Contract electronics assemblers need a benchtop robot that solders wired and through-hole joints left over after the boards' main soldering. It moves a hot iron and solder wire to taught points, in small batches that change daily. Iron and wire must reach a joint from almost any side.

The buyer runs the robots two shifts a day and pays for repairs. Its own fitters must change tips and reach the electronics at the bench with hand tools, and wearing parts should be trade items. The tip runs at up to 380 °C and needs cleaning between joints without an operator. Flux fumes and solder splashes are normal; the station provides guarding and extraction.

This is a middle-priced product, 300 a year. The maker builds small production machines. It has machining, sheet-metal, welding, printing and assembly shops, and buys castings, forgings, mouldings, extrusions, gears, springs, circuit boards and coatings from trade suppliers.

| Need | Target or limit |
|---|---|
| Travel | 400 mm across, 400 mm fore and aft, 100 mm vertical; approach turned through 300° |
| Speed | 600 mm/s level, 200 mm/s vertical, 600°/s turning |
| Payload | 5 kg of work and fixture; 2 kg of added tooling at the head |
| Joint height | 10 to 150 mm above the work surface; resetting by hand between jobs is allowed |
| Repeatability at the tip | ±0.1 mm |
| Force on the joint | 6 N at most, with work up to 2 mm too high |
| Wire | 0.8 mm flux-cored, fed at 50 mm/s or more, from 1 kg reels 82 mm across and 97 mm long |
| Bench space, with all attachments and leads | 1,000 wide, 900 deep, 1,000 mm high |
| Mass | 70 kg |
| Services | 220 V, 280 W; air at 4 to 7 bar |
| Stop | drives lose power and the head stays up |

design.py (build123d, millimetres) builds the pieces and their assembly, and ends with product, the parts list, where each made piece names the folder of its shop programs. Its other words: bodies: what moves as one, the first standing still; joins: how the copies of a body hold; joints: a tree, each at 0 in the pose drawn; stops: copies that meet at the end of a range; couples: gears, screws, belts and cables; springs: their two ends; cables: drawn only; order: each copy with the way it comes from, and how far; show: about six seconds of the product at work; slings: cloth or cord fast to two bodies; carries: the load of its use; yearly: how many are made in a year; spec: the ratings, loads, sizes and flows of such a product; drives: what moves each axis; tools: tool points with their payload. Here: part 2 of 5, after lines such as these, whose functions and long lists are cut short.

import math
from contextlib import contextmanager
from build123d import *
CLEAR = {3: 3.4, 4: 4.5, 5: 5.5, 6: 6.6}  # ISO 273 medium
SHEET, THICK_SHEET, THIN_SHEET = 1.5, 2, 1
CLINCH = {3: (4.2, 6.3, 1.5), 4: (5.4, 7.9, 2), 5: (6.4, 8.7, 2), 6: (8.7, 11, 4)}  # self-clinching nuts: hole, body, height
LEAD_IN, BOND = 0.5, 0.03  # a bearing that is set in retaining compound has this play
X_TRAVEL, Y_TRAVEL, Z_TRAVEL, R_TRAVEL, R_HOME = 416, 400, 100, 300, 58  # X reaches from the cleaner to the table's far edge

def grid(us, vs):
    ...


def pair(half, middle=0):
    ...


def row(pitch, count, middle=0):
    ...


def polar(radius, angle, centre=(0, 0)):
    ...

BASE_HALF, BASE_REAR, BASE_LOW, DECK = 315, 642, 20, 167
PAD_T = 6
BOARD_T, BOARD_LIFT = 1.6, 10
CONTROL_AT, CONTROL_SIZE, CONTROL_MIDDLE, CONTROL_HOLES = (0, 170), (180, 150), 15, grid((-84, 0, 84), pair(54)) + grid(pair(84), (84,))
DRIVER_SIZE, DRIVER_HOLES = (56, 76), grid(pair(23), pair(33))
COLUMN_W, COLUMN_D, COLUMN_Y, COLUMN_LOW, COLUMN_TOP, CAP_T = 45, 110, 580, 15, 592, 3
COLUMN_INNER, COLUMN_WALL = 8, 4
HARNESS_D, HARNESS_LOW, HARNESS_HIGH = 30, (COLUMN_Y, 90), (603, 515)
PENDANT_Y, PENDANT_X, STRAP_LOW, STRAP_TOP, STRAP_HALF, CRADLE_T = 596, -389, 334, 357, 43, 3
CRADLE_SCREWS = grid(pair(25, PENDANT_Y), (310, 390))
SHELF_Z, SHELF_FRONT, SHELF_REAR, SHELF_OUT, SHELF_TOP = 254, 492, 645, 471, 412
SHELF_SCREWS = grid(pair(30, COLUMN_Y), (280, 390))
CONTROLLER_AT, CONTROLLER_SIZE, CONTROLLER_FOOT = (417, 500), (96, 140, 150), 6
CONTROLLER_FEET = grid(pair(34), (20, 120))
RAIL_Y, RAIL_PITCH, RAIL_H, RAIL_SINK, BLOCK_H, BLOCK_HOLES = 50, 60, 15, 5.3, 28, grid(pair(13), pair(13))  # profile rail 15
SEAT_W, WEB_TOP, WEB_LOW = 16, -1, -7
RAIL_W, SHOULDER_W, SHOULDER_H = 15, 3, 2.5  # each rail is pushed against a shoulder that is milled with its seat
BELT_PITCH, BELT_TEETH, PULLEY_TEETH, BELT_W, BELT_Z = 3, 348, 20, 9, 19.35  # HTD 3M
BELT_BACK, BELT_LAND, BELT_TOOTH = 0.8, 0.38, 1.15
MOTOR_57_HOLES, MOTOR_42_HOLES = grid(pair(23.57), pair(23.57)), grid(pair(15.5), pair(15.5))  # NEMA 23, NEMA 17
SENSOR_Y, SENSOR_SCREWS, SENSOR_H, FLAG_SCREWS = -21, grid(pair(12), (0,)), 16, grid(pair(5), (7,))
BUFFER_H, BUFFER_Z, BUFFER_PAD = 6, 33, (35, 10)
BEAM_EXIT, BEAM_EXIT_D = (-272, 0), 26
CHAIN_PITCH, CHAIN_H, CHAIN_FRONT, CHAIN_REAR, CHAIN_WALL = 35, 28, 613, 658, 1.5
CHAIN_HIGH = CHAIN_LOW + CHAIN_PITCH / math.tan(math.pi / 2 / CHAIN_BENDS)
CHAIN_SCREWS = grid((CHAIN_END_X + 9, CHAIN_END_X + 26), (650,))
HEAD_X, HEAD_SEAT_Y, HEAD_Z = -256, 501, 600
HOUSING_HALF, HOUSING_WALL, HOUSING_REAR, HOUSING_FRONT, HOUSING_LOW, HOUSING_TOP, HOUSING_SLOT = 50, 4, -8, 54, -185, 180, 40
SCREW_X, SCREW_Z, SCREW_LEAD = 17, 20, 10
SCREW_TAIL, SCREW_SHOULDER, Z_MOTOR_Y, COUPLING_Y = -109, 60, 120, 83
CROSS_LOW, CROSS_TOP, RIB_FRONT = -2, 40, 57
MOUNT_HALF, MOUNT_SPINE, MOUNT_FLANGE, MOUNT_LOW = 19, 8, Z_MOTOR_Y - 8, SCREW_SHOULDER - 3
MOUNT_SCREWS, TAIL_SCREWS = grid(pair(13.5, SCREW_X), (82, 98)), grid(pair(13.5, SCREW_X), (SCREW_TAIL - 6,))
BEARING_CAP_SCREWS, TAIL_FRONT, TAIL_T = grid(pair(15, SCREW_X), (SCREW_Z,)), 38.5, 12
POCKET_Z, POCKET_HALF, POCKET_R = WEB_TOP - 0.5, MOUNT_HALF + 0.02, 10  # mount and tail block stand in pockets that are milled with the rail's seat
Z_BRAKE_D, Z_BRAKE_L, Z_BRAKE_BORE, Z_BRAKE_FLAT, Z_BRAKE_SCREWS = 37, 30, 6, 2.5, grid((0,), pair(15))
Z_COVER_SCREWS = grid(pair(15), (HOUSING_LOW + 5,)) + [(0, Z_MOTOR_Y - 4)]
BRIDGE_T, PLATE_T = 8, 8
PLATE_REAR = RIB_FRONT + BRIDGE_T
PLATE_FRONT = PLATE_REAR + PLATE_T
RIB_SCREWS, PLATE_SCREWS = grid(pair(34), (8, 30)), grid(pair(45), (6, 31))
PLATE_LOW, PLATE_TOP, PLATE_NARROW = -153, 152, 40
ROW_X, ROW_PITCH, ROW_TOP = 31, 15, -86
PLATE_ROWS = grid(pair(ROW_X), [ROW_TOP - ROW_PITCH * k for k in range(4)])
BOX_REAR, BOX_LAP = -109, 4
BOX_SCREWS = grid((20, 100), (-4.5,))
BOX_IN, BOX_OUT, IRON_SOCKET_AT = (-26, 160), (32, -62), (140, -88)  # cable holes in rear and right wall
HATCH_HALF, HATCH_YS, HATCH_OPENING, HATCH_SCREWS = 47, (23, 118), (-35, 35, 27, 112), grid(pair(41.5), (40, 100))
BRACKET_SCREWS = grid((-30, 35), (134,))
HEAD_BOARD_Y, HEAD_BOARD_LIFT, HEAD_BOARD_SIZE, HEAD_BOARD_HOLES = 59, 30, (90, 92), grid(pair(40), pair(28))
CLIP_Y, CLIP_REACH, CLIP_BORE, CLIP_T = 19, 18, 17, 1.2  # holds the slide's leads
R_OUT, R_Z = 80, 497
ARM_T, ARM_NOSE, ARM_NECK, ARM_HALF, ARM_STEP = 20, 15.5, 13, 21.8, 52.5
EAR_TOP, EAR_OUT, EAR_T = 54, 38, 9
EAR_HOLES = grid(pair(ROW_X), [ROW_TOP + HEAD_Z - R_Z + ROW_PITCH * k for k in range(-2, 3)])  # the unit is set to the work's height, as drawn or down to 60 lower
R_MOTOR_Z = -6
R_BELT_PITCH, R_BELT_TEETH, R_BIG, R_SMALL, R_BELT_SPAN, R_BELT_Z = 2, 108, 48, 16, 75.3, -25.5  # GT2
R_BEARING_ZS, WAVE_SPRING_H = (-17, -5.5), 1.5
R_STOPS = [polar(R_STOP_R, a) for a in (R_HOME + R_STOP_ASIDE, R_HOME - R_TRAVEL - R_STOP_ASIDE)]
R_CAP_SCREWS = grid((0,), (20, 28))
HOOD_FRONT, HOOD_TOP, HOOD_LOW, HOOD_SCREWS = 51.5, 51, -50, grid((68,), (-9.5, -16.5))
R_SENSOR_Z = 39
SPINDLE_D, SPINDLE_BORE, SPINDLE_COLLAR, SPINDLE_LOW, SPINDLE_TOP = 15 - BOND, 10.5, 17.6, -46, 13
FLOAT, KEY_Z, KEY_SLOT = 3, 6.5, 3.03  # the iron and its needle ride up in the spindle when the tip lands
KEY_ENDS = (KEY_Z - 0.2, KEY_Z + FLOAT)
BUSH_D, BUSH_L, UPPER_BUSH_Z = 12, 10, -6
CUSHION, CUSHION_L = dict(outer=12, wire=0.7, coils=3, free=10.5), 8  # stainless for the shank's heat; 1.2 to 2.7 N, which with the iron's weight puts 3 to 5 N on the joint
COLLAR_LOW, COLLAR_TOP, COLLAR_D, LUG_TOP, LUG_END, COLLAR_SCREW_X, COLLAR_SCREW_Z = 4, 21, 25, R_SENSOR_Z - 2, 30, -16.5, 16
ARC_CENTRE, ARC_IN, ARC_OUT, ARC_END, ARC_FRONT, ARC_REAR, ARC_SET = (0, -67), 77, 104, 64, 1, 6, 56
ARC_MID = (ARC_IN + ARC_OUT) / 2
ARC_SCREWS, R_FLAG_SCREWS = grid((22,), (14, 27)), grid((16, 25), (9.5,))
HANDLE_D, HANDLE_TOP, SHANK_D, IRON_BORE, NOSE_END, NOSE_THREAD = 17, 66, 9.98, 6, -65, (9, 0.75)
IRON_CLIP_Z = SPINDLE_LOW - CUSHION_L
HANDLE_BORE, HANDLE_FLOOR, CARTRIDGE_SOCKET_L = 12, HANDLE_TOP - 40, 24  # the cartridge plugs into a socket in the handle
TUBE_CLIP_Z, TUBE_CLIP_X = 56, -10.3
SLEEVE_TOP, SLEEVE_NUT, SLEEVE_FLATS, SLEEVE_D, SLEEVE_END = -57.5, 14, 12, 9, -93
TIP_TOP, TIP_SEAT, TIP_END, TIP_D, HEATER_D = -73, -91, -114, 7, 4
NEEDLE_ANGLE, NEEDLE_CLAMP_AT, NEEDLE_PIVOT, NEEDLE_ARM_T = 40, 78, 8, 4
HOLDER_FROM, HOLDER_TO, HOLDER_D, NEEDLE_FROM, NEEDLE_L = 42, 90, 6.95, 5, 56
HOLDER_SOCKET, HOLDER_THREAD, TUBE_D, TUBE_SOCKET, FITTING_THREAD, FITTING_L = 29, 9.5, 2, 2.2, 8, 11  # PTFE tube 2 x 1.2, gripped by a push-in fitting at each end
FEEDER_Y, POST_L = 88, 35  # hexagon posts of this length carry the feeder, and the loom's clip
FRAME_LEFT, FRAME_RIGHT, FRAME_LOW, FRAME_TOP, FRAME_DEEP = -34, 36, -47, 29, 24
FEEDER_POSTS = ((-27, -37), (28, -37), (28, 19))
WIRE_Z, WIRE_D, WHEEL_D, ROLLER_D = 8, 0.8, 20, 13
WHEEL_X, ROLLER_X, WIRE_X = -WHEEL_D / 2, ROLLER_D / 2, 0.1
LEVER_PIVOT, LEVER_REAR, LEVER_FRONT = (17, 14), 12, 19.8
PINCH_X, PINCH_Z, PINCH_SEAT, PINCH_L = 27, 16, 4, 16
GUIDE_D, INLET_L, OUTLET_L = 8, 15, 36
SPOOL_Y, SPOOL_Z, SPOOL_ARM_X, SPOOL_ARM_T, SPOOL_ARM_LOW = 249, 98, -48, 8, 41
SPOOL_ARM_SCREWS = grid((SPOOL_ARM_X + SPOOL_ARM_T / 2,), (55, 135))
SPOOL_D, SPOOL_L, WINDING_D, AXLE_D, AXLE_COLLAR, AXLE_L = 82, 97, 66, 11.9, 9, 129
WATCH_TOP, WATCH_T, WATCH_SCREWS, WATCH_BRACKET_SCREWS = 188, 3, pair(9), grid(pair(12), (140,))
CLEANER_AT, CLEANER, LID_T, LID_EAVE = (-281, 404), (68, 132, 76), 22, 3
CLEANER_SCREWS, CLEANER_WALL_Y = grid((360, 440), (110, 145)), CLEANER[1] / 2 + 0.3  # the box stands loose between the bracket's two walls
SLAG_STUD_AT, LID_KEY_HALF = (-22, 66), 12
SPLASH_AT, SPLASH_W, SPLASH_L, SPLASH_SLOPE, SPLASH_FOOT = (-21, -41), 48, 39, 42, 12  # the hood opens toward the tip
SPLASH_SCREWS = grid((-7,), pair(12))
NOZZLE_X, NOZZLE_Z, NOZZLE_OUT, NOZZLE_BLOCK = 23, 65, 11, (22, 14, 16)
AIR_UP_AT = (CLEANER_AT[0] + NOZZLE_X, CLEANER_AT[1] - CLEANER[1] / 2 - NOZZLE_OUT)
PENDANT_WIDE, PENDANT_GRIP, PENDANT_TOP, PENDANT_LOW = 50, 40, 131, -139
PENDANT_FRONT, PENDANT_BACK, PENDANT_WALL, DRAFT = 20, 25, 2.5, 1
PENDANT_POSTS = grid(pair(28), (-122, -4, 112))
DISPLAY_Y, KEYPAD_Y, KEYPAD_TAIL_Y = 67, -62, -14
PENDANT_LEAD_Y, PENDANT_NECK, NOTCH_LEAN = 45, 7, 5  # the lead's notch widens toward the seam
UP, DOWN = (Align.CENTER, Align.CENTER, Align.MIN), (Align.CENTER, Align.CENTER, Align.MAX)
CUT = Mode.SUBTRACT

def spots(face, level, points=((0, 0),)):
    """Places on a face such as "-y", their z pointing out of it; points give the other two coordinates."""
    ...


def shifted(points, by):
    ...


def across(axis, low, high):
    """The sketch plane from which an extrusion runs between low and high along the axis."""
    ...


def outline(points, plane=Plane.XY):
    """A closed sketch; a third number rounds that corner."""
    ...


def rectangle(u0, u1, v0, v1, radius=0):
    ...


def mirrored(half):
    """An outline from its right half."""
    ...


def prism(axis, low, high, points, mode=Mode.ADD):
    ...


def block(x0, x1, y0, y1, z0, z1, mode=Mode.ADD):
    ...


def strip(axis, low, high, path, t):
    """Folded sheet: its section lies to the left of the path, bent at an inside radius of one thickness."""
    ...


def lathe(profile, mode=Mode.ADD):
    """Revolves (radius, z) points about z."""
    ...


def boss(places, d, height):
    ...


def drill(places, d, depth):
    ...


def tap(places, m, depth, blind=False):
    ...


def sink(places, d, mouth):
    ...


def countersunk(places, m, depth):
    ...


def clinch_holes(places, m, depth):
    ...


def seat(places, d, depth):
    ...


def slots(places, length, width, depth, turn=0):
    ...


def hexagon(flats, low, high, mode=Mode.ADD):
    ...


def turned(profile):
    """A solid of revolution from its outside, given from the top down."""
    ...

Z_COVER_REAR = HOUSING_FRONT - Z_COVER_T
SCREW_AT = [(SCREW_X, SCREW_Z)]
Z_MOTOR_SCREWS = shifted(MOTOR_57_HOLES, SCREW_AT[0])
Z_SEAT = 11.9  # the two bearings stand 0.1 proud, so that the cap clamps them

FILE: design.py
def make_z_motor_mount():
    left, right = pair(MOUNT_HALF, SCREW_X)
    cap = SCREW_SHOULDER + Z_SEAT
    with BuildPart() as mount:
        block(left, right, MOUNT_LOW, cap, POCKET_Z, 35)
        block(left, right, cap, MOUNT_FLANGE, POCKET_Z, MOUNT_SPINE)
        prism("y", MOUNT_FLANGE, Z_MOTOR_Y, [(-11, HOUSING_REAR), (45, HOUSING_REAR), (45, 46), (38, Z_COVER_REAR), (-11, Z_COVER_REAR)])
        seat(spots("+y", Z_MOTOR_Y, SCREW_AT), 38.2, Z_MOTOR_Y - MOUNT_FLANGE)  # NEMA 23 pilot
        tap(spots("+y", Z_MOTOR_Y, Z_MOTOR_SCREWS), 5, Z_MOTOR_Y - MOUNT_FLANGE)
        drill(spots("+y", cap, SCREW_AT), 18, cap - MOUNT_LOW)
        seat(spots("+y", cap, SCREW_AT), 22, Z_SEAT)  # two bearings 7900
        tap(spots("+y", cap, BEARING_CAP_SCREWS), 3, cap - MOUNT_LOW)
        drill(spots("+z", MOUNT_SPINE, MOUNT_SCREWS), CLEAR[5], MOUNT_SPINE - POCKET_Z)
        tap(spots("+z", Z_COVER_REAR, [p for p in Z_COVER_SCREWS if p[1] > 0]), 3, 6, blind=True)
    return mount.part


def make_z_bearing_cap():
    with BuildPart() as cap:
        prism("z", 0, THICK_SHEET, rectangle(*pair(MOUNT_HALF), *pair(11.5), 2))
        drill(spots("+z", THICK_SHEET), 18.5, THICK_SHEET)
        drill(spots("+z", THICK_SHEET, shifted(BEARING_CAP_SCREWS, (-SCREW_X, -SCREW_Z))), CLEAR[3], THICK_SHEET)
    return cap.part


def make_z_tail_block():
    with BuildPart() as tail:
        prism("y", SCREW_TAIL - TAIL_T, SCREW_TAIL, rectangle(*pair(MOUNT_HALF, SCREW_X), POCKET_Z, TAIL_FRONT))
        drill(spots("+y", SCREW_TAIL, SCREW_AT), 13, TAIL_T)
        seat(spots("+y", SCREW_TAIL, SCREW_AT), 16.02, 6)  # bearing 688, free to float
        drill(spots("+z", TAIL_FRONT, TAIL_SCREWS), CLEAR[4], TAIL_FRONT - POCKET_Z)
        tap(spots("-y", SCREW_TAIL - TAIL_T, shifted(Z_BRAKE_SCREWS, SCREW_AT[0])), 3, 7, blind=True)
    return tail.part


def coil(outer, wire, length):
    with BuildPart() as spring:
        Cylinder(outer / 2, length, align=UP)
        Cylinder(outer / 2 - wire, length, align=UP, mode=CUT)
    return spring.part


def make_head_cover():
    t, half, top, rear = SHEET, HOUSING_HALF + SHEET, HOUSING_TOP + SHEET, BOX_REAR
    with BuildPart() as cover:
        strip("y", 2 * t, top - 2 * t, [(-half, BOX_LAP), (-half, rear), (half, rear), (half, BOX_LAP)], t)
        strip("x", *pair(half - 2 * t), [(0, HOUSING_REAR - 0.5), (0, rear), (top, rear), (top, HOUSING_FRONT)], t)
        prism("y", HOUSING_TOP, top, mirrored([(half, rear + 2 * t), (half, HOUSING_FRONT, 3)]))  # the roof also closes the Z housing
        for x in (-half, half - t):
            block(x, x + t, 0, HOUSING_TOP - 0.2, rear + 2 * t, BOX_LAP)
        drill(spots("+x", half, BOX_SCREWS) + spots("-x", -half, BOX_SCREWS), CLEAR[3], t)
        drill(spots("-z", rear, [BOX_IN]) + spots("+x", half, [BOX_OUT]), 25, t)
        drill(spots("+x", half, [IRON_SOCKET_AT]), 16.2, t)  # GX16
        prism("z", rear, rear + t, rectangle(*HATCH_OPENING, 4), CUT)
        clinch_holes(spots("-z", rear, BRACKET_SCREWS + HATCH_SCREWS), 3, t)
    return cover.part


def make_head_hatch():  # behind it lie the head board's plugs
    with BuildPart() as hatch:
        prism("z", -SHEET, 0, rectangle(*pair(HATCH_HALF), *HATCH_YS, 4))
        drill(spots("+z", 0, HATCH_SCREWS), CLEAR[3], SHEET)
    return hatch.part


CHAIN_SEAT = CHAIN_HIGH - CHAIN_H / 2 - HEAD_Z
HEAD_CHAIN_SCREWS = [(x - HEAD_X, HEAD_SEAT_Y - y) for x, y in CHAIN_SCREWS]


def make_chain_bracket():
    t, left, rear, low, top = SHEET, -49, BOX_REAR - 54, 127, 161
    with BuildPart() as bracket:
        strip("x", 0, HOUSING_HALF, [(CHAIN_SEAT, rear), (CHAIN_SEAT, BOX_REAR), (low, BOX_REAR)], t)
        strip("y", low, top, [(left + 7, BOX_REAR), (left, BOX_REAR), (left, rear)], t)  # guards the leads
        block(left + 7, 0, low, 141, BOX_REAR - t, BOX_REAR)
        drill(spots("+z", BOX_REAR, BRACKET_SCREWS), CLEAR[3], t)
        clinch_holes(spots("+y", CHAIN_SEAT, HEAD_CHAIN_SCREWS), 3, t)
    return bracket.part


# ---------------------------------------------------------------- slide
def make_bridge():
    with BuildPart() as bridge:
        prism("z", RIB_FRONT, PLATE_REAR, rectangle(*pair(HOUSING_HALF), CROSS_LOW, CROSS_TOP, 2))
        countersunk(spots("+z", PLATE_REAR, RIB_SCREWS), 4, BRIDGE_T)
        tap(spots("+z", PLATE_REAR, PLATE_SCREWS), 4, BRIDGE_T)
        tap(spots("+x", HOUSING_HALF, [(CLIP_Y, RIB_FRONT + BRIDGE_T / 2)]), 4, 8, blind=True)
    return bridge.part


EAR_SCREWS = grid(pair(ROW_X), (ROW_TOP - ROW_PITCH, ROW_TOP - 2 * ROW_PITCH))


def make_slide_plate():
    half, r_top = HOUSING_HALF, R_Z - HEAD_Z
    face = lambda points: spots("+z", PLATE_FRONT, points)
    with BuildPart() as plate:
        prism("z", PLATE_REAR, PLATE_FRONT, mirrored([(PLATE_NARROW, PLATE_LOW, 3), (PLATE_NARROW, -14, 8), (half, -5, 3), (half, PLATE_TOP, 3)]))
        prism("z", PLATE_REAR, PLATE_FRONT, rectangle(*pair(ARM_HALF + 0.2), PLATE_LOW - 5, r_top + 47, 4.5), CUT)  # the R arm slides in this fork
        drill(face(PLATE_SCREWS + PLATE_ROWS + SPOOL_ARM_SCREWS), CLEAR[4], PLATE_T)
        tap(face(shifted(FEEDER_POSTS, (0, FEEDER_Y)) + WATCH_BRACKET_SCREWS), 4, PLATE_T)
    return plate.part


R_MOTOR_SCREWS = shifted(MOTOR_42_HOLES, (0, R_BELT_SPAN))
EAR_FRONT = R_OUT + PLATE_T


def make_r_arm():
    rear, relief = EAR_FRONT + EAR_T, 3.2
    with BuildPart() as arm:
        prism("z", -ARM_T, 0, mirrored([(ARM_NOSE, -ARM_NOSE, 15.4), (ARM_NOSE, 6, 12), (ARM_NECK, 16, 12), (ARM_NECK, 33, 12), (ARM_HALF, ARM_STEP + 2), (ARM_HALF, rear)]))
        block(*pair(ARM_HALF), ARM_STEP, rear, R_MOTOR_Z, 0, CUT)
        for side in (1, -1):  # ears behind the slide plate
            block(side * ARM_HALF, side * EAR_OUT, EAR_FRONT, rear, -ARM_T, EAR_TOP)
        drill(spots("+z", R_MOTOR_Z, grid(pair(ARM_HALF), (EAR_FRONT - relief,))), 2 * relief, ARM_T + R_MOTOR_Z)  # the cutter's corner
        drill(spots("+z", 0), 21, ARM_T)
        seat(spots("+z", 0), 24 + BOND, -R_BEARING_ZS[0])  # two bearings 6802
        slots(spots("+z", R_MOTOR_Z, [(0, R_BELT_SPAN)]), 24.2, 22.2, ARM_T + R_MOTOR_Z, 90)  # NEMA 17, drawn back to tension the belt
        slots(spots("+z", R_MOTOR_Z, R_MOTOR_SCREWS), 5.4, CLEAR[3], ARM_T + R_MOTOR_Z, 90)
        tap(spots("+z", 0, R_CAP_SCREWS), 3, 7, blind=True)
        tap(spots("+x", ARM_HALF, HOOD_SCREWS) + spots("-x", -ARM_HALF, HOOD_SCREWS), 3, 6, blind=True)
        tap(spots("-y", EAR_FRONT, EAR_HOLES), 4, EAR_T)
        drill(spots("-z", -ARM_T, R_STOPS), 4, 9)  # 4 H7
    return arm.part


def make_r_bearing_cap():
    with BuildPart() as cap:
        prism("z", 0, SHEET, mirrored([(ARM_NOSE, -ARM_NOSE, 15.4), (ARM_NOSE, 6, 12), (7, 22, 8), (7, 33, 3)]))
        drill(spots("+z", SHEET), 21, SHEET)
        drill(spots("+z", SHEET, R_CAP_SCREWS), CLEAR[3], SHEET)
    return cap.part


R_SPACER_L = R_BEARING_ZS[1] - R_BEARING_ZS[0] - 5 - WAVE_SPRING_H  # the wave spring on it spreads the outer rings while their compound sets, which preloads the bearings
R_SPACER = [(11.65, R_SPACER_L), (11.95, R_SPACER_L - 0.3), (11.95, 0)]


def make_r_spacer():  # between the outer rings
    with BuildPart() as spacer:
        turned(R_SPACER)
        drill(spots("+z", R_SPACER_L), 21, R_SPACER_L)
    return spacer.part


def make_r_hood():
    t, half, rear = SHEET, ARM_HALF + SHEET, R_OUT - 0.5
    with BuildPart() as hood:
        strip("z", 1, HOOD_TOP - 2 * t, [(-half, rear), (-half, HOOD_FRONT), (half, HOOD_FRONT), (half, rear)], t)
        strip("x", *pair(half - 2 * t), [(rear, HOOD_TOP), (HOOD_FRONT, HOOD_TOP), (HOOD_FRONT, 20)], t)
        for x in (-half, half - t):  # the cheeks guard the belt
            prism("x", x, x + t, [(HOOD_FRONT + 2 * t, HOOD_TOP), (HOOD_FRONT + 2 * t, -20), (HOOD_FRONT + 6, HOOD_LOW, 1), (rear, HOOD_LOW + 14, 24), (rear, HOOD_TOP, 2)])
        drill(spots("+x", half, HOOD_SCREWS) + spots("-x", -half, HOOD_SCREWS), CLEAR[3], t)
        clinch_holes(spots("-y", HOOD_FRONT, shifted(SENSOR_SCREWS, (0, R_SENSOR_Z))), 3, t)
        drill(spots("-y", HOOD_FRONT, [(0, R_SENSOR_Z)]), 5.5, t)
    return hood.part


R_PULLEY_TOP = R_BELT_Z + 4.5
R_PULLEY_SCREW_Z = R_BELT_Z - 8
SPINDLE_FLAT, CIRCLIP_Z, CIRCLIP_GROOVE = 7, R_BEARING_ZS[1] + 5, 14.3
SPINDLE = [(SPINDLE_D / 2 - 0.5, SPINDLE_TOP), (SPINDLE_D / 2, SPINDLE_TOP - 0.5), (SPINDLE_D / 2, R_BEARING_ZS[0]), (SPINDLE_COLLAR / 2, R_BEARING_ZS[0]),
           (SPINDLE_COLLAR / 2, R_PULLEY_TOP), (SPINDLE_D / 2, R_PULLEY_TOP), (SPINDLE_D / 2, SPINDLE_LOW + 0.5), (SPINDLE_D / 2 - 0.5, SPINDLE_LOW)]


def make_spindle():
    with BuildPart() as spindle:
        turned(SPINDLE)
        lathe(rectangle(CIRCLIP_GROOVE / 2, SPINDLE_D, CIRCLIP_Z, CIRCLIP_Z + 1.1), CUT)
        drill(spots("+z", SPINDLE_TOP), SPINDLE_BORE, SPINDLE_TOP - SPINDLE_LOW)
        drill(spots("+z", SPINDLE_TOP), BUSH_D, SPINDLE_TOP - UPPER_BUSH_Z)  # 12 H7, for the two bushes
        drill(spots("-z", SPINDLE_LOW), BUSH_D, BUSH_L)
        for place in spots("+z", SPINDLE_TOP) + spots("-z", SPINDLE_LOW):
            sink([place], BUSH_D, BUSH_D + 0.6)
        block(SPINDLE_FLAT, SPINDLE_D, -5, 5, *pair(3, R_PULLEY_SCREW_Z), CUT)  # for the pulley's screw
        slots(spots("+x", SPINDLE_D / 2, [(0, sum(KEY_ENDS) / 2)]), KEY_ENDS[1] - KEY_ENDS[0] + KEY_SLOT, KEY_SLOT, 3, 90)  # the collar's pin turns the iron, and stops it at the top
    return spindle.part


def make_iron_spring():
    return coil(CUSHION["outer"], CUSHION["wire"], CUSHION_L)


def make_iron_collar():
    """Clamped on the iron, it rests on the spindle's top and carries the needle's arc."""
    r, ear, lug = COLLAR_D / 2, 6, ARC_REAR + 7
    with BuildPart() as collar:
        prism("z", COLLAR_LOW, COLLAR_TOP, [(-21, -ear, 2), (-r, -ear, 3.5), (-5, -r, 6), (r, -r, 12), (r, ARC_REAR, 3.2), (LUG_END, ARC_REAR), (LUG_END, lug, 2), (-5, lug, 6), (-r, ear, 3.5), (-21, ear, 2)])
        prism("z", COLLAR_TOP, LUG_TOP, [(12, ARC_REAR), (LUG_END, ARC_REAR), (LUG_END, lug, 2), (12, lug)])
        seat([Pos(0, 0, COLLAR_TOP) * Rot(0, 0, 180)], 10, COLLAR_TOP - COLLAR_LOW)
        drill(spots("-z", COLLAR_LOW), 15.5, SPINDLE_TOP - COLLAR_LOW)
        block(-22, -4, -0.5, 0.5, 0, COLLAR_TOP, CUT)  # slit
        drill(spots("-y", -ear, [(COLLAR_SCREW_X, COLLAR_SCREW_Z)]), CLEAR[3], ear)
        tap(spots("+y", ear, [(COLLAR_SCREW_X, COLLAR_SCREW_Z)]), 3, ear)
        drill(spots("+x", r, [(0, KEY_Z)]), 3, r - 5)  # 3 H7
        tap(spots("-y", ARC_REAR, ARC_SCREWS), 4, lug - ARC_REAR)
        tap(spots("+z", LUG_TOP, R_FLAG_SCREWS), 3, 6, blind=True)
    return collar.part


def make_r_flag():
    blade = lambda r, side: polar(side, 180 - R_HOME, polar(r, 90 - R_HOME))
    with BuildPart() as flag:
        prism("z", 0, THIN_SHEET, [(12, ARC_REAR - 0.5, 1), (LUG_END, ARC_REAR - 0.5, 1), (LUG_END, 15), blade(42, -3), blade(42, 3), (21, 16), (12, 14, 1)])
        drill(spots("+z", THIN_SHEET, R_FLAG_SCREWS), CLEAR[3], THIN_SHEET)
    return flag.part


def on_arc(radius, angle):
    """A point of the needle's arc, at an angle from the upright."""
    return polar(radius, 90 - angle, ARC_CENTRE)


def make_needle_arc():
    with BuildPart() as arc:
        with BuildSketch(across("y", ARC_FRONT, ARC_REAR)):
            with Locations(ARC_CENTRE):
                Circle(ARC_OUT)
                Circle(ARC_IN, mode=CUT)
            Polygon(on_arc(20, ARC_END), on_arc(150, ARC_END), (16, 80), (16, on_arc(20, ARC_END)[1]), align=None, mode=Mode.INTERSECT)
            with BuildLine():
                path = CenterArc(ARC_CENTRE, ARC_MID, 90 - ARC_SET - 1, ARC_SET - 22)
            SlotArc(path, CLEAR[4], mode=CUT)
        extrude(amount=ARC_REAR - ARC_FRONT)
        drill(spots("-y", ARC_FRONT, ARC_SCREWS), CLEAR[4], ARC_REAR - ARC_FRONT)
    return arc.part


ARC_SCREW_AT = on_arc(ARC_MID, ARC_SET)
NEEDLE_PIVOT_AT = polar(NEEDLE_PIVOT, NEEDLE_ANGLE - 90, polar(NEEDLE_CLAMP_AT, NEEDLE_ANGLE, (0, TIP_END)))
NEEDLE_ARM_L = math.dist(ARC_SCREW_AT, NEEDLE_PIVOT_AT)


def make_needle_arm():
    with BuildPart() as arm:
        with BuildSketch():
            with Locations((NEEDLE_ARM_L / 2, 0)):
                SlotCenterToCenter(NEEDLE_ARM_L, 11)
        extrude(amount=NEEDLE_ARM_T)
        drill(spots("+z", NEEDLE_ARM_T), CLEAR[4], NEEDLE_ARM_T)
        tap(spots("+z", NEEDLE_ARM_T, [(NEEDLE_ARM_L, 0)]), 4, NEEDLE_ARM_T)
    return arm.part


def make_needle_clamp():
    front = 8
    with BuildPart() as clamp:
        prism("y", -front, ARC_REAR, rectangle(-6, NEEDLE_PIVOT + 5, -7, 7, 2))
        drill(spots("+z", 7), 7.1, 14)
        tap(spots("+y", ARC_REAR, [(NEEDLE_PIVOT, 0)]), 4, front + ARC_REAR)
        tap(spots("-y", -front), 3, front - 1)
    return clamp.part


HOLDER = [(HOLDER_D / 2 - 0.4, HOLDER_TO), (HOLDER_D / 2, HOLDER_TO - 0.4), (HOLDER_D / 2, HOLDER_FROM + 18), (4, HOLDER_FROM + 18), (4, HOLDER_FROM + 6), (2, HOLDER_FROM)]


def make_needle_holder():
    with BuildPart() as holder:
        turned(HOLDER)
        drill(spots("+z", HOLDER_TO), TUBE_SOCKET, HOLDER_SOCKET)  # the wire tube runs on through its fitting, up to the needle
        tap(spots("+z", HOLDER_TO), 5, HOLDER_THREAD, blind=True)
        drill(spots("-z", HOLDER_FROM), 1.65, HOLDER_TO - HOLDER_FROM)
    return holder.part


SHANK_END = SLEEVE_TOP + 1
IRON_BODY = [(HANDLE_D / 2 - 1, HANDLE_TOP), (HANDLE_D / 2, HANDLE_TOP - 1), (HANDLE_D / 2, COLLAR_TOP), (SHANK_D / 2, COLLAR_TOP), (SHANK_D / 2, SHANK_END + 0.5), (SHANK_D / 2 - 0.5, SHANK_END),
             (4, SHANK_END), (4, SHANK_END - 1.5), (NOSE_THREAD[0] / 2, SHANK_END - 1.5), (NOSE_THREAD[0] / 2, NOSE_END + 0.5), (4, NOSE_END)]


def make_iron_body():
    with BuildPart() as body:
        turned(IRON_BODY)
        lathe(rectangle(4, SHANK_D, IRON_CLIP_Z - 1.05, IRON_CLIP_Z), CUT)  # DIN 6799, under the spring
        drill(spots("+z", HANDLE_TOP), IRON_BORE, HANDLE_TOP - NOSE_END)
        drill(spots("+z", HANDLE_TOP), HANDLE_BORE, HANDLE_TOP - HANDLE_FLOOR)  # seat of the cartridge's socket
    return body.part


SEAT_SLOPE = math.tan(math.radians(31))  # a drill's point of 118 degrees
SLEEVE = [(SLEEVE_NUT / 2, SLEEVE_TOP), (SLEEVE_NUT / 2, SLEEVE_TOP - 10), (SLEEVE_D / 2, SLEEVE_TOP - 14), (SLEEVE_D / 2, SLEEVE_END + 1), (SLEEVE_D / 2 - 1, SLEEVE_END)]
SLEEVE_BORE, SLEEVE_LIP, SLEEVE_THREAD_L, SLEEVE_FLAT_L = TIP_D + 0.1, 5.6, 8.7, 12


def make_tip_sleeve():
    r, (thread, pitch) = SLEEVE_BORE / 2, NOSE_THREAD
    with BuildPart() as sleeve:
        turned(SLEEVE)
        drill(spots("+z", SLEEVE_TOP), thread, SLEEVE_THREAD_L)
        drill(spots("+z", SLEEVE_TOP), thread - pitch, SLEEVE_THREAD_L + 2)
        lathe([(0, SLEEVE_TOP), (r, SLEEVE_TOP), (r, TIP_SEAT + (r - TIP_D / 2) * SEAT_SLOPE), (0, TIP_SEAT - TIP_D / 2 * SEAT_SLOPE)], CUT)  # its lip draws the cartridge against the iron's nose
        drill(spots("-z", SLEEVE_END), SLEEVE_LIP, 5)
        for side in (1, -1):  # for the spanner
            block(side * SLEEVE_FLATS / 2, side * SLEEVE_NUT, *pair(SLEEVE_NUT), SLEEVE_TOP - SLEEVE_FLAT_L, SLEEVE_TOP, CUT)
    return sleeve.part


# ---------------------------------------------------------------- feeder and spool
def make_feeder_frame():
    t = THICK_SHEET
    with BuildPart() as frame:
        strip("x", FRAME_LEFT, FRAME_RIGHT, [(FRAME_LOW, FRAME_DEEP), (FRAME_LOW, -t), (FRAME_TOP, -t), (FRAME_TOP, FRAME_DEEP)], t)
        drill(spots("+z", 0, [(WHEEL_X, 0)]), 22.3, t)  # NEMA 17
        drill(spots("+z", 0, shifted(MOTOR_42_HOLES, (WHEEL_X, 0))), CLEAR[3], t)
        drill(spots("+z", 0, FEEDER_POSTS), CLEAR[4], t)
        tap(spots("+z", 0, [LEVER_PIVOT]), 4, t)
        clinch_holes(spots("+y", FRAME_TOP, [(PINCH_X, PINCH_Z)]), 5, t)
        drill(spots("+y", FRAME_TOP, [(WIRE_X, WIRE_Z)]), 6.1, t)
        drill(spots("-y", FRAME_LOW, [(WIRE_X, WIRE_Z)]), 5.1, t)
    return frame.part


WHEEL_SCREW_Z, WHEEL_GROOVE, WHEEL_TRACK = WIRE_Z + 8, 0.2, 3.4
WHEEL = [(5.5, WIRE_Z + 12), (6, WIRE_Z + 11.5), (6, WIRE_Z + 3.6), (6.6, WIRE_Z + 3), (WHEEL_D / 2, WIRE_Z + 3), (WHEEL_D / 2, WIRE_Z - 3)]


def make_feed_wheel():
    r = WHEEL_D / 2
    with BuildPart() as wheel:
        turned(WHEEL)
        lathe(rectangle(r - WHEEL_GROOVE, r + 1, *pair(WHEEL_TRACK / 2, WIRE_Z)), CUT)  # knurled, and shallower than the thinnest wire (0.3), which the roller pinches into it
        drill(spots("+z", WHEEL[0][1]), 5.05, 15)
        tap(spots("+y", 6, [(0, WHEEL_SCREW_Z)]), 3, 5)
    return wheel.part


def make_pinch_lever():
    px, py = LEVER_PIVOT
    with BuildPart() as lever:
        prism("z", LEVER_REAR, LEVER_FRONT, [(1, -5, 4), (32, -5, 2), (32, PINCH_SEAT + 3, 1), (px + 5, PINCH_SEAT + 3, 2.2), (px + 5, py + 5, 4.9), (px - 5, py + 5, 4.9), (1, 3, 6)])
        boss(spots("+z", 0.2, [LEVER_PIVOT]), 8, LEVER_REAR - 0.2)
        boss(spots("+z", WIRE_Z + 2.5, [(ROLLER_X, 0)]), 6.5, LEVER_REAR - WIRE_Z - 2.5)  # bears on the roller's inner ring
        drill(spots("+z", LEVER_FRONT, [LEVER_PIVOT]), 5.05, LEVER_FRONT)
        tap(spots("+z", LEVER_FRONT, [(ROLLER_X, 0)]), 4, LEVER_FRONT - WIRE_Z - 2.5)
        drill(spots("+y", PINCH_SEAT + 3, [(PINCH_X, PINCH_Z)]), 5.4, 3)
    return lever.part


PINCH_SCREW = [(4.5, 22), (4.5, 16), (1.9, 16), (1.9, 14.4), (2.5, 14.4), (2.5, 0.4), (2.1, 0), (1.6, 0), (1.6, -3.7), (1.3, -4)]
PINCH_SPRING = dict(outer=5, wire=0.8, free=21)  # 26 N, which is 18 N on the wire


def make_pressure_screw():
    with BuildPart() as screw:
        turned(PINCH_SCREW)
    return screw.part


def make_pinch_spring():
    return coil(PINCH_SPRING["outer"], PINCH_SPRING["wire"], PINCH_L)


GUIDE_STUB, INLET_BORE, INLET_LAND, INLET_MOUTH = 6.5, 1.5, 14, 2.5
OUTLET_BORE, OUTLET_LAND, OUTLET_MOUTH, OUTLET_THREAD = 1.1, 10, 3.5, FITTING_THREAD - 0.5
INLET_GUIDE = [(2, INLET_L), (GUIDE_D / 2, INLET_L - 6), (GUIDE_D / 2, 0), (3, 0), (3, 0.7 - GUIDE_STUB), (2.3, -GUIDE_STUB)]
OUTLET_GUIDE = [(2.25, OUTLET_L), (GUIDE_D / 2, OUTLET_L - 6), (GUIDE_D / 2, 0)]


def make_inlet_guide():
    with BuildPart() as guide:
        turned(INLET_GUIDE)
        drill(spots("+z", INLET_L), INLET_BORE, INLET_LAND)
        drill(spots("-z", -GUIDE_STUB), INLET_MOUTH, INLET_L + GUIDE_STUB - INLET_LAND)
    return guide.part


def make_outlet_guide():
    """The tube's fitting is screwed into its foot, through the frame."""
    r = OUTLET_MOUTH / 2
    with BuildPart() as guide:
        turned(OUTLET_GUIDE)
        drill(spots("+z", OUTLET_L), OUTLET_BORE, OUTLET_LAND)
        lathe([(0, OUTLET_L), (r, OUTLET_L), (0, OUTLET_L - r / math.tan(math.radians(30)))], CUT)  # catches the wire's end
        drill(spots("-z", 0), TUBE_SOCKET, OUTLET_L - OUTLET_LAND)
        tap(spots("-z", 0), 5, OUTLET_THREAD, blind=True)
    return guide.part


WIRE_OUT = PLATE_FRONT + POST_L + THICK_SHEET + WIRE_Z


def make_wire_sensor_bracket():
    t, front = WATCH_T, WIRE_OUT + 12
    with BuildPart() as bracket:
        strip("x", *pair(22), [(128, PLATE_FRONT), (WATCH_TOP, PLATE_FRONT), (WATCH_TOP, front)], t)
        drill(spots("-z", PLATE_FRONT, WATCH_BRACKET_SCREWS), CLEAR[4], t)
        drill(spots("+y", WATCH_TOP, [(WIRE_X + x, WIRE_OUT) for x in WATCH_SCREWS]), CLEAR[3], t)
        drill(spots("+y", WATCH_TOP, [(WIRE_X, WIRE_OUT)]), 7, t)
    return bracket.part

def make_spool_arm():
    half = 12
    with BuildPart() as arm:  # leans forward, so that the spool passes the Z housing
        prism("x", 0, SPOOL_ARM_T, [(SPOOL_ARM_LOW, PLATE_FRONT), (PLATE_TOP, PLATE_FRONT), (SPOOL_Y + half, SPOOL_Z - half, 11), (SPOOL_Y + half, SPOOL_Z + half, 11), (SPOOL_ARM_LOW, PLATE_FRONT + 2 * half, 3)])
        drill(spots("-x", 0, [(SPOOL_Y, SPOOL_Z)]), CLEAR[6], SPOOL_ARM_T)
        tap(spots("-z", PLATE_FRONT, shifted(SPOOL_ARM_SCREWS, (-SPOOL_ARM_X, 0))), 4, 14, blind=True)
    return arm.part


AXLE = [(AXLE_D / 2 - 0.7, AXLE_L), (AXLE_D / 2, AXLE_L - 0.7), (AXLE_D / 2, AXLE_COLLAR), (11, AXLE_COLLAR), (11, 0)]
SPOOL_COLLAR, SPOOL_COLLAR_BORE, SPOOL_SCREW_Z = [(7.5, 20), (8, 19.5), (8, 10), (12, 10), (12, 0)], 12, 5


def make_spool_axle():
    with BuildPart() as axle:
        turned(AXLE)
        tap(spots("-z", 0), 6, 14, blind=True)
    return axle.part


def make_spool_collar():
    """It is pushed along the axle until the foam washer presses on the reel, whatever its length, and locked by a thumb screw."""
    top, r = SPOOL_COLLAR[0][1], SPOOL_COLLAR[-1][0]
    with BuildPart() as collar:
        turned(SPOOL_COLLAR)
        drill(spots("+z", top), SPOOL_COLLAR_BORE, top)
        tap(spots("-y", -r, [(0, SPOOL_SCREW_Z)]), 4, r - 2)
    return collar.part


# ---------------------------------------------------------------- tip cleaner
CLEANER_FLOOR, NOZZLE_SCREWS = DECK + THICK_SHEET, grid(pair(7, NOZZLE_X), (NOZZLE_Z,))
NOZZLE_AXIS = CLEANER_WALL_Y + THICK_SHEET - CLEANER[1] / 2 - NOZZLE_OUT  # from the block's back


def make_cleaner_bracket():
    t, (width, _, height), x = THICK_SHEET, CLEANER, -BASE_HALF - THICK_SHEET - CLEANER_AT[0]
    wall, (stud_x, stud_z) = CLEANER_WALL_Y + t, SLAG_STUD_AT
    with BuildPart() as bracket:
        strip("y", *pair(wall - 2 * t), [(width / 2, 0), (x, 0), (x, 98 - CLEANER_FLOOR)], t)
        strip("x", x + 3 * t, width / 2, [(-wall, height - 1), (-wall, -t), (wall, -t), (wall, height - 1)], t)
        drill(spots("-x", x, shifted(CLEANER_SCREWS, (-CLEANER_AT[1], -CLEANER_FLOOR))), CLEAR[4], t)
        slots(spots("-y", -wall, [(stud_x, stud_z + 10)]), 20 + CLEAR[3] + 1, CLEAR[3], t, 90)  # the box's stud drops in here
        tap(spots("-y", -wall, NOZZLE_SCREWS), 3, t)
    return bracket.part


def make_slag_box():
    """To be emptied, it is lifted until its stud leaves the slot and drawn out to the left with its lid; the nozzle stays on the bracket."""
    t, (width, length, height) = THIN_SHEET, CLEANER
    with BuildPart() as box:
        strip("y", *pair(length / 2 - 2 * t), [(-width / 2, height), (-width / 2, 0), (width / 2, 0), (width / 2, height)], t)
        strip("x", *pair(width / 2 - 2 * t), [(-length / 2, height), (-length / 2, 0), (length / 2, 0), (length / 2, height)], t)
        for side in (1, -1):
            block(*pair(width / 2), side * length / 2, side * (length / 2 - t), 2 * t, height)
            block(side * width / 2, side * (width / 2 - t), *pair(length / 2 - t - 0.2), 2 * t, height)
        drill(spots("-y", -length / 2, [SLAG_STUD_AT]), 3, t)  # M3 clinch stud
        block(*pair(LID_KEY_HALF + 1), length / 2 - t, length / 2, height - 3.5, height, CUT)  # for the lid's key
    return box.part


def make_slag_lid():
    half, end, roof = CLEANER[0] / 2, CLEANER[1] / 2, LID_T - 5
    with BuildPart() as lid:
        prism("z", 0, LID_T, rectangle(*pair(half + LID_EAVE), *pair(end + LID_EAVE), 3))
        key = [(LID_KEY_HALF, end - 1.4, 6.2), (LID_KEY_HALF - 4, end, 2)]  # the lid goes on one way only
        prism("z", -3, 0, mirrored([(half - 1.4, 1.4 - end, 3), (half - 1.4, end - 1.4, 3), *key]))
        prism("z", -3, roof, rectangle(10 - half, half - 3.5, *pair(end - 3.5), 6.5), CUT)
        prism("z", roof, LID_T, rectangle(SPLASH_AT[0] + 9, half - 3.5, 3.5 - end, SPLASH_AT[1] + SPLASH_W / 2 - 2, 6.5), CUT)  # under hood and tip
        tap(spots("+z", LID_T, shifted(SPLASH_SCREWS, SPLASH_AT)), 3, 7, blind=True)
    return lid.part


def splash_roof():
    t, half = THIN_SHEET, SPLASH_W / 2
    with BuildPart() as roof:
        strip("x", 10, SPLASH_L, [(half, -SPLASH_L), (half, t), (-half, t), (-half, -SPLASH_L)], t)
    return roof.part


def make_splash_hood():
    t, (run, rise) = THIN_SHEET, polar(SPLASH_L, SPLASH_SLOPE)
    with BuildPart() as hood:
        add(Rot(0, -SPLASH_SLOPE, 0) * splash_roof())
        prism("y", *pair(SPLASH_W), rectangle(0, run + 2, 0, 2 * rise), Mode.INTERSECT)
        strip("y", *pair(SPLASH_W / 2 - 2 * t), [(-SPLASH_FOOT, 0), (0, 0), (run, rise)], t)
        drill(spots("+z", t, SPLASH_SCREWS), CLEAR[3], t)
    return hood.part


def make_nozzle_block():
    width, depth, height = NOZZLE_BLOCK
    with BuildPart() as manifold:
        prism("y", -depth, 0, rectangle(*pair(width / 2), *pair(height / 2), 1))
        drill(spots("+y", 0, shifted(NOZZLE_SCREWS, (-NOZZLE_X, -NOZZLE_Z))), CLEAR[3], depth)
        tap(spots("-z", -height / 2, [(0, NOZZLE_AXIS)]), 5, 6, blind=True)
        drill(spots("+z", height / 2, [(0, NOZZLE_AXIS)]), NOZZLE["d"] + 0.05, height / 2)
    return manifold.part


NOZZLE = dict(d=4, wall=0.7, radius=10, aside=25, gap=8.5)  # the needle passes over its mouth
JET_AT = Vector(HEAD_X, HEAD_SEAT_Y - PLATE_FRONT - R_OUT, R_Z + TIP_END - Z_TRAVEL + 2) - Vector(*AIR_UP_AT, CLEANER_FLOOR + NOZZLE_Z)  # the tip's end, with X at home and Z down
NOZZLE_BEND = Vector(NOZZLE["aside"], 0, JET_AT.Z)
JET = (JET_AT - NOZZLE_BEND).normalized()
NOZZLE_PATH = [Vector(0, 0, 0), Vector(0, 0, JET_AT.Z - NOZZLE["aside"]), NOZZLE_BEND, JET_AT - JET * NOZZLE["gap"]]


def make_nozzle():  # blows level, across the tip and into the hood
    with BuildPart() as nozzle:
        with BuildLine() as path:
            FilletPolyline(*NOZZLE_PATH, radius=NOZZLE["radius"])
        with BuildSketch():
            Circle(NOZZLE["d"] / 2)
            Circle(NOZZLE["d"] / 2 - NOZZLE["wall"], mode=CUT)
        sweep(path=path.line)
    return nozzle.part


# ---------------------------------------------------------------- pendant and controller
def pendant_outline(inset=0):
    wide, grip, slant = PENDANT_WIDE - inset, PENDANT_GRIP - inset, inset * math.tan(math.pi / 8)
    return mirrored([(grip, PENDANT_LOW + inset, 12 - inset), (grip, slant, 4 + inset), (wide, PENDANT_WIDE - PENDANT_GRIP + slant, 7 - inset), (wide, PENDANT_TOP - inset, 12 - inset)])


def pendant_solid(depth, inset=0):
    """A half of the pendant, solid, with its draft and rounded edge; inset by the wall it is the room inside."""
    with BuildPart() as solid:
        with BuildSketch():
            add(outline(pendant_outline(inset)))
        with BuildSketch(Plane.XY.offset(depth - inset)):
            add(outline(pendant_outline(inset + (depth - inset) * math.tan(math.radians(DRAFT)))))
        loft(ruled=True)
        fillet(solid.edges().group_by(Axis.Z)[-1], 4 - inset)
    return solid.part


def drafted(places, d, height, mode=Mode.ADD):
    """Posts or cores that hang from the places and narrow by the draft."""
    with Locations(*places):
        Cone(d / 2 - height * math.tan(math.radians(1)), d / 2, height, align=DOWN, mode=mode)


def round_the_posts(shell, level, d):
    fillet([edge for edge in shell.edges().filter_by(GeomType.CIRCLE).filter_by_position(Axis.Z, *pair(0.01, level)) if edge.is_closed and abs(2 * edge.radius - d) < 0.01], 0.8)


def make_pendant_front():
    inside = PENDANT_FRONT - PENDANT_WALL
    with BuildPart() as shell:
        add(pendant_solid(PENDANT_FRONT))
        add(pendant_solid(PENDANT_FRONT, PENDANT_WALL), mode=CUT)
        drafted(spots("+z", inside, PENDANT_POSTS), 6.4, inside - BOARD_T)
        round_the_posts(shell, inside, 6.4)
        drafted(spots("-z", BOARD_T, PENDANT_POSTS), 2.5, inside - BOARD_T, CUT)
        prism("z", inside, PENDANT_FRONT, rectangle(*pair(36.5), *pair(33.5, DISPLAY_Y), 2), CUT)
        slots(spots("+z", PENDANT_FRONT, [(0, KEYPAD_TAIL_Y)]), 36, 3, PENDANT_WALL)
    return shell.part


def screw_wells():
    with BuildPart() as wells:
        drafted(spots("+z", PENDANT_BACK, PENDANT_POSTS), 7.6, PENDANT_BACK - PENDANT_WALL)
        fillet(wells.edges().group_by(Axis.Z)[0], 0.6)
    return wells.part


def pendant_back_outside():
    """The rear half, solid, with the wells of its screws."""
    with BuildPart() as solid:
        add(pendant_solid(PENDANT_BACK))
        add(screw_wells(), mode=CUT)
    return solid.part


def lead_notch(reach):
    """The room for the cord grip's neck, from inside the wall to so far outside it."""
    half, lean = PENDANT_NECK / 2 + 0.1, PENDANT_NECK / 2 * math.tan(math.radians(NOTCH_LEAN))
    with BuildPart() as notch:
        prism("x", PENDANT_WIDE - 4, PENDANT_WIDE + reach, [(PENDANT_LEAD_Y + y, *rest) for y, *rest in mirrored([(half + lean, 0), (half - lean, PENDANT_NECK, 3.2)])])
    return notch.part


def make_pendant_back():
    inside = PENDANT_BACK - PENDANT_WALL
    with BuildPart() as shell:
        add(pendant_solid(PENDANT_BACK))
        add(pendant_solid(PENDANT_BACK, PENDANT_WALL), mode=CUT)
        drafted(spots("+z", inside, PENDANT_POSTS), 11, inside)
        round_the_posts(shell, inside, 11)
        add(screw_wells(), mode=CUT)
        drill(spots("-z", 0, PENDANT_POSTS), 3.2, PENDANT_WALL)
        add(lead_notch(1), mode=CUT)
    return shell.part


def make_pendant_cradle():
    t, half, out = CRADLE_T, STRAP_HALF + CRADLE_T, PENDANT_X - PENDANT_FRONT - 1 - CRADLE_T + BASE_HALF + COLUMN_W
    with BuildPart() as cradle:
        strip("z", STRAP_LOW, STRAP_TOP, [(out, 15 - half), (out, -half), (0, -half), (0, half), (out, half), (out, half - 15)], t)
        prism("x", -t, 0, rectangle(*pair(34), 300, 400, 5))
        countersunk(spots("-x", -t, shifted(CRADLE_SCREWS, (-PENDANT_Y, 0))), 4, t)
    return cradle.part


def make_controller_shelf():
    t, out = THICK_SHEET, SHELF_OUT - BASE_HALF - COLUMN_W
    with BuildPart() as shelf:
        strip("y", SHELF_FRONT + 2 * t, SHELF_REAR, [(0, SHELF_TOP - SHELF_Z), (0, 0), (out, 0), (out, 13)], t)
        strip("x", 2 * t, out - 2 * t, [(SHELF_FRONT, 13), (SHELF_FRONT, 0), (COLUMN_Y, 0)], t)
        block(0, t, SHELF_FRONT, COLUMN_Y - COLUMN_D / 2, 16, SHELF_TOP, CUT)
        drill(spots("-x", 0, shifted(SHELF_SCREWS, (0, -SHELF_Z))), CLEAR[4], t)
        drill(spots("-z", 0, shifted(CONTROLLER_FEET, (CONTROLLER_AT[0] - BASE_HALF - COLUMN_W, CONTROLLER_AT[1]))), CLEAR[4], t)
    return shelf.part


# ---------------------------------------------------------------- boards
PENDANT_BOARD = (70, 254)


def bare_board(size, holes, middle=0):
    with BuildPart() as board:
        prism("z", 0, BOARD_T, rectangle(*pair(size[0] / 2), *pair(size[1] / 2, middle), 3))
        drill(spots("+z", BOARD_T, holes), 3.2, BOARD_T)
    return board.part


def make_control_board():
    return bare_board(CONTROL_SIZE, CONTROL_HOLES, CONTROL_MIDDLE)


def make_driver_board():
    return bare_board(DRIVER_SIZE, DRIVER_HOLES)


def make_head_board():
    return bare_board(HEAD_BOARD_SIZE, HEAD_BOARD_HOLES)


PENDANT_BOARD_Y = (PENDANT_TOP + PENDANT_LOW) / 2


def make_pendant_board():
    return bare_board(PENDANT_BOARD, PENDANT_POSTS, PENDANT_BOARD_Y)


# ---------------------------------------------------------------- standard parts
def make_screw(kind, m, length):
    """ISO 4762 cap, ISO 7380 button, ISO 10642 countersunk, ISO 4026 set and pan-head tapping screws."""
    r, key = m / 2, {3: 2, 4: 2.5, 5: 3, 6: 4}.get(m, 2)
    shank = [(r, 0.12 * m - length), (0.38 * m, -length)]
    if kind == "ISO4762":
        head = {3: 5.5, 4: 7, 5: 8.5, 6: 10}[m] / 2
        profile, key = [(0.9 * head, m), (head, 0.9 * m), (head, 0), (r, 0)], {3: 2.5, 4: 3, 5: 4, 6: 5}[m]
    elif kind == "ISO7380":
        head, high = {3: (2.85, 1.65), 4: (3.8, 2.2), 5: (4.75, 2.75), 6: (5.25, 3.3)}[m]
        profile = [(0.5 * head, high), (head, 0.55 * high, 0.6 * high), (head, 0), (r, 0)]
    elif kind == "ISO10642":
        profile = [(1.12 * m, 0), (r, -0.62 * m)]
    elif kind == "ISO4026":
        profile, key = [(r, 0)], m / 2
    else:
        profile = [(0.6 * m, 0.8 * m), (0.95 * m, 0.45 * m), (0.95 * m, 0), (r, 0)]
    with BuildPart() as screw:
        turned(profile + shank)
        hexagon(key, profile[0][1] - 0.4 * m, profile[0][1], CUT)
    return screw.part


def ring(outer, bore, height, low=0):
    with BuildPart() as part:
        lathe(rectangle(bore / 2, outer / 2, low, low + height))
    return part.part


def make_clinch_nut(m):
    hole, body, height = CLINCH[m]
    with BuildPart() as nut:
        lathe([(m / 2, height), (body / 2, height), (body / 2, 0), (hole / 2, 0), (hole / 2, -0.9), (m / 2, -0.9)])
    return nut.part


def make_standoff(m, length):
    return ring({3: 4.2, 4: 7.1}[m], m, length)


def make_hexagon_post(m, flats, length):
    with BuildPart() as post:
        hexagon(flats, 0, length)
        boss(spots("-z", 0), m, m + 3)
        drill(spots("+z", length), m, 10)
    return post.part


def make_dowel(d, length):
    with BuildPart() as pin:
        turned([(0.4 * d, length), (d / 2, length - 0.1 * d), (d / 2, 0.1 * d), (0.4 * d, 0)])
    return pin.part


def make_stud():
    with BuildPart() as stud:
        turned([(1.15, 6), (1.5, 5.65), (1.5, 0)])
    return stud.part


def open_ring(outer, bore, gap):
    """A retaining ring, 1 thick and open toward +x."""
    with BuildPart() as clip:
        lathe(rectangle(bore / 2, outer / 2, 0, 1))
        block(0, outer, *pair(gap / 2), 0, 1, CUT)
    return clip.part


def make_panel_nut(thread, flats, height):
    with BuildPart() as nut:
        hexagon(flats, 0, height)
        drill(spots("+z", height), thread, height)
    return nut.part


BEARINGS = {"686": (6, 8.2, 13, 5), "688": (8, 10.6, 16, 5), "624": (4, 6.9, 13, 5), "6802": (15, 17.9, 24, 5), "7900": (10, 13.8, 22, 6)}  # bore, inner ring, outside, width


def make_inner_ring(size):
    bore, inner, _, width = BEARINGS[size]
    return ring(inner, bore, width)


def make_outer_ring(size):
    _, inner, outer, width = BEARINGS[size]
    near, land = inner / 2 + 0.2, outer / 2 - (outer - inner) / 4
    with BuildPart() as part:
        lathe([(near, 0.3), (land, 0.3), (land, 0), (outer / 2, 0), (outer / 2, width), (land, width), (land, width - 0.3), (near, width - 0.3)])
    return part.part


def make_foot():
    with BuildPart() as foot:
        lathe([(3.2, 0), (19, 0), (16, -BASE_LOW, 2), (6.5, -BASE_LOW), (6.5, -5.6), (3.2, -5.6)])
    return foot.part


def make_buffer():
    with BuildPart() as buffer:
        turned([(4, 0), (3.35, -BUFFER_H)])
    return buffer.part


def make_buffer_pad():
    length, width = BUFFER_PAD
    with BuildPart() as pad:
        block(*pair(length / 2), *pair(width / 2), -BUFFER_H, 0)
    return pad.part


def make_hole_plug():
    with BuildPart() as plug:
        turned([(6, 0.8), (7, 0), (5.45, 0), (5.45, -COLUMN_WALL), (5.8, -COLUMN_WALL), (5, -7)])
        drill(spots("-z", -7), 9, 6.8)
        block(-7, 7, *pair(1), -7, -0.2, CUT)
        block(*pair(1), -7, 7, -7, -0.2, CUT)
    return plug.part


GROMMETS = {"Grommet 10": (10, 7, WEB_TOP - WEB_LOW), "Grommet 10 long": (10, 7, WEB_TOP - HOUSING_REAR),
            "Grommet 12": (12, 7, THICK_SHEET), "Grommet 12 thin": (12, 7, SHEET), "Grommet 25": (25, 21, SHEET), "Grommet 26": (BEAM_EXIT_D, 22, 4),
            "Grommet 30": (HARNESS_D, 25, PAD_T + THICK_SHEET + COLUMN_INNER)}  # hole, bore, wall


def make_grommet(hole, bore, t):
    with BuildPart() as grommet:
        lathe([(bore / 2, 1.5), (hole / 2 + 2, 1.5), (hole / 2 + 2, 0), (hole / 2, 0), (hole / 2, -t), (hole / 2 + 1, -t), (hole / 2 + 1, -t - 1.5), (bore / 2, -t - 1.5)])
    return grommet.part


def make_cable_clip(bore, reach):
    """Its tab lies on z = 0, and the loop's axis runs along y."""
    with BuildPart() as clip:
        block(-4.5, reach, *pair(5), 0, 2 * CLIP_T)
        loop = spots("+y", 5, [(reach, bore / 2 + 2 * CLIP_T)])
        boss([place * Rot(180, 0, 0) for place in loop], bore + 2 * CLIP_T, 10)
        block(5, reach, *pair(5), 0, CLIP_T, CUT)
        drill(loop, bore, 10)
        drill(spots("+z", 2 * CLIP_T), 4.4, 2 * CLIP_T)
    return clip.part


def make_tube_clip():
    eye = [(TUBE_CLIP_X, 0)]
    with BuildPart() as clip:
        boss(spots("+z", 0), HANDLE_D + 2, 4)
        boss(spots("+z", 0, eye), TUBE_D + 2.2, 4)
        drill(spots("+z", 4), HANDLE_D, 4)
        drill(spots("+z", 4, eye), TUBE_D + 0.2, 4)
        block(0, HANDLE_D, *pair(4), 0, 4, CUT)
    return clip.part


def make_tube_fitting():
    with BuildPart() as fitting:
        turned([(2.5, FITTING_L), (2.5, FITTING_L - 1.5), (3, FITTING_L - 1.5), (3, 0), (2.5, 0), (2.5, -FITTING_THREAD)])
        hexagon(7, 0, 4)
        drill(spots("+z", FITTING_L), TUBE_D + 0.1, FITTING_L + FITTING_THREAD)
    return fitting.part


def rail_section(play=0):
    wide, waist = RAIL_W / 2 + play, 5.5 + play
    return mirrored([(wide, -play), (wide, 6.75), (waist, 8.7), (waist, 10.2), (wide, 12), (wide, RAIL_H + play)])


def make_rail(length):
    with BuildPart() as rail:
        prism("x", *pair(length / 2), rail_section())
        holes = spots("+z", RAIL_H, grid(row(RAIL_PITCH, int((length - 12) // RAIL_PITCH) + 1), (0,)))
        drill(holes, CLEAR[4], RAIL_H)
        drill(holes, 7.5, RAIL_SINK)
    return rail.part


def make_rail_block():
    with BuildPart() as carriage:
        block(*pair(19.7), *pair(17), 4.3, BLOCK_H)
        block(*pair(30.7), *pair(16.5), 4.3, BLOCK_H - 1.2)  # end caps with wipers
        prism("x", *pair(31), rail_section(0.05), CUT)
        drill(spots("+z", BLOCK_H, BLOCK_HOLES), 4, 6)
    return carriage.part


def make_motor_case(frame, length):
    half, pilot, high, shaft = {57: (28.2, 38.1, 1.6, 8), 42: (21.15, 22, 2, 5)}[frame]
    chamfered = lambda cut: mirrored([(half - cut, -half), (half, cut - half), (half, half - cut), (half - cut, half)])
    with BuildPart() as case:
        prism("z", -length, -5, chamfered(14 if frame == 57 else 4.5))
        prism("z", -5, 0, chamfered(4 if frame == 57 else 4.5))
        boss(spots("+z", 0), pilot, high)
        drill(spots("+z", high), shaft + 0.1, length - 4)
        drill(spots("+z", 0, MOTOR_57_HOLES if frame == 57 else MOTOR_42_HOLES), *((5.1, 5) if frame == 57 else (3, 4.5)))
        if frame == 57:
            drill(spots("+z", -5, MOTOR_57_HOLES), 11, length)
    return case.part


def make_motor_shaft(d, out, length):
    with BuildPart() as shaft:
        turned([(d / 2 - 0.4, out), (d / 2, out - 0.4), (d / 2, 8 - length)])
        block(-d, d, d / 2 - 0.5, d, out - 16, out, CUT)
    return shaft.part


def belt_point(s, h, r1, r2, span):
    """The point s along a belt, clockwise from the top of its first pulley, and h outside the pitch line."""
    a = math.asin((r1 - r2) / span)
    run, wrap = span * math.cos(a), r2 * (math.pi - 2 * a)
    if s < run:
        return (r1 + h) * math.sin(a) + s * math.cos(a), (r1 + h) * math.cos(a) - s * math.sin(a)
    if s < run + wrap:
        return polar(r2 + h, 90 - math.degrees(a + (s - run) / r2), (span, 0))
    if s < 2 * run + wrap:
        s -= run + wrap
        return span + (r2 + h) * math.sin(a) - s * math.cos(a), -(r2 + h) * math.cos(a) - s * math.sin(a)
    return polar(r1 + h, math.degrees(a - (s - 2 * run - wrap) / r1) - 90)


HTD = dict(pitch=BELT_PITCH, back=BELT_BACK, land=BELT_LAND, tooth=BELT_TOOTH, root=0.9, crest=0.45, width=BELT_W, face=10.3, flange=1.2)
GT2 = dict(pitch=R_BELT_PITCH, back=0.38, land=0.25, tooth=0.7, root=0.55, crest=0.3, width=6, face=7, flange=1)
pitch_radius = lambda form, teeth: teeth * form["pitch"] / (2 * math.pi)


def make_belt(form, teeth, first, second, span):
    r1, r2, land = pitch_radius(form, first), pitch_radius(form, second), -form["land"]
    tooth = [(-form["root"], land), (-form["crest"], land - form["tooth"]), (form["crest"], land - form["tooth"]), (form["root"], land)]
    inside = [belt_point((k + 0.5) * form["pitch"] + s, h, r1, r2, span) for k in range(teeth) for s, h in tooth]
    lean, r1, r2 = 90 - math.degrees(math.asin((r1 - r2) / span)), r1 + form["back"], r2 + form["back"]
    with BuildPart() as belt:
        with BuildLine() as back:
            Line(polar(r1, lean), polar(r2, lean, (span, 0)))
            ThreePointArc(polar(r2, lean, (span, 0)), (span + r2, 0), polar(r2, -lean, (span, 0)))
            Line(polar(r2, -lean, (span, 0)), polar(r1, -lean))
            ThreePointArc(polar(r1, -lean), (-r1, 0), polar(r1, lean))
        extrude(Face(back.wire(), [Wire.make_polygon(inside)]), amount=form["width"], dir=(0, 0, 1))
    return belt.part


def make_pulley(form, teeth, bore, hub, hub_l, screw, first_groove):
    """The hub's end lies on z = 0, and its set screw points along y."""
    r, t = pitch_radius(form, teeth) - form["land"], form["flange"]
    half = lambda width, radius: math.degrees(width / radius)
    root, crest, deep = half(form["root"] + 0.1, r), half(form["crest"] + 0.2, r), r - form["tooth"] - 0.1
    with BuildPart() as pulley:
        boss(spots("+z", 0), hub, hub_l)
        boss(spots("+z", hub_l) + spots("+z", hub_l + t + form["face"]), 2 * r + 3.6, t)
        prism("z", hub_l + t, hub_l + t + form["face"], [polar(radius, first_groove + 360 * k / teeth + a) for k in range(teeth) for radius, a in ((r, -root), (deep, -crest), (deep, crest), (r, root))])
        drill(spots("-z", 0), bore, 30)
        drill(spots("+y", hub / 2, [(0, hub_l / 2)]), screw, hub / 2)
    return pulley.part
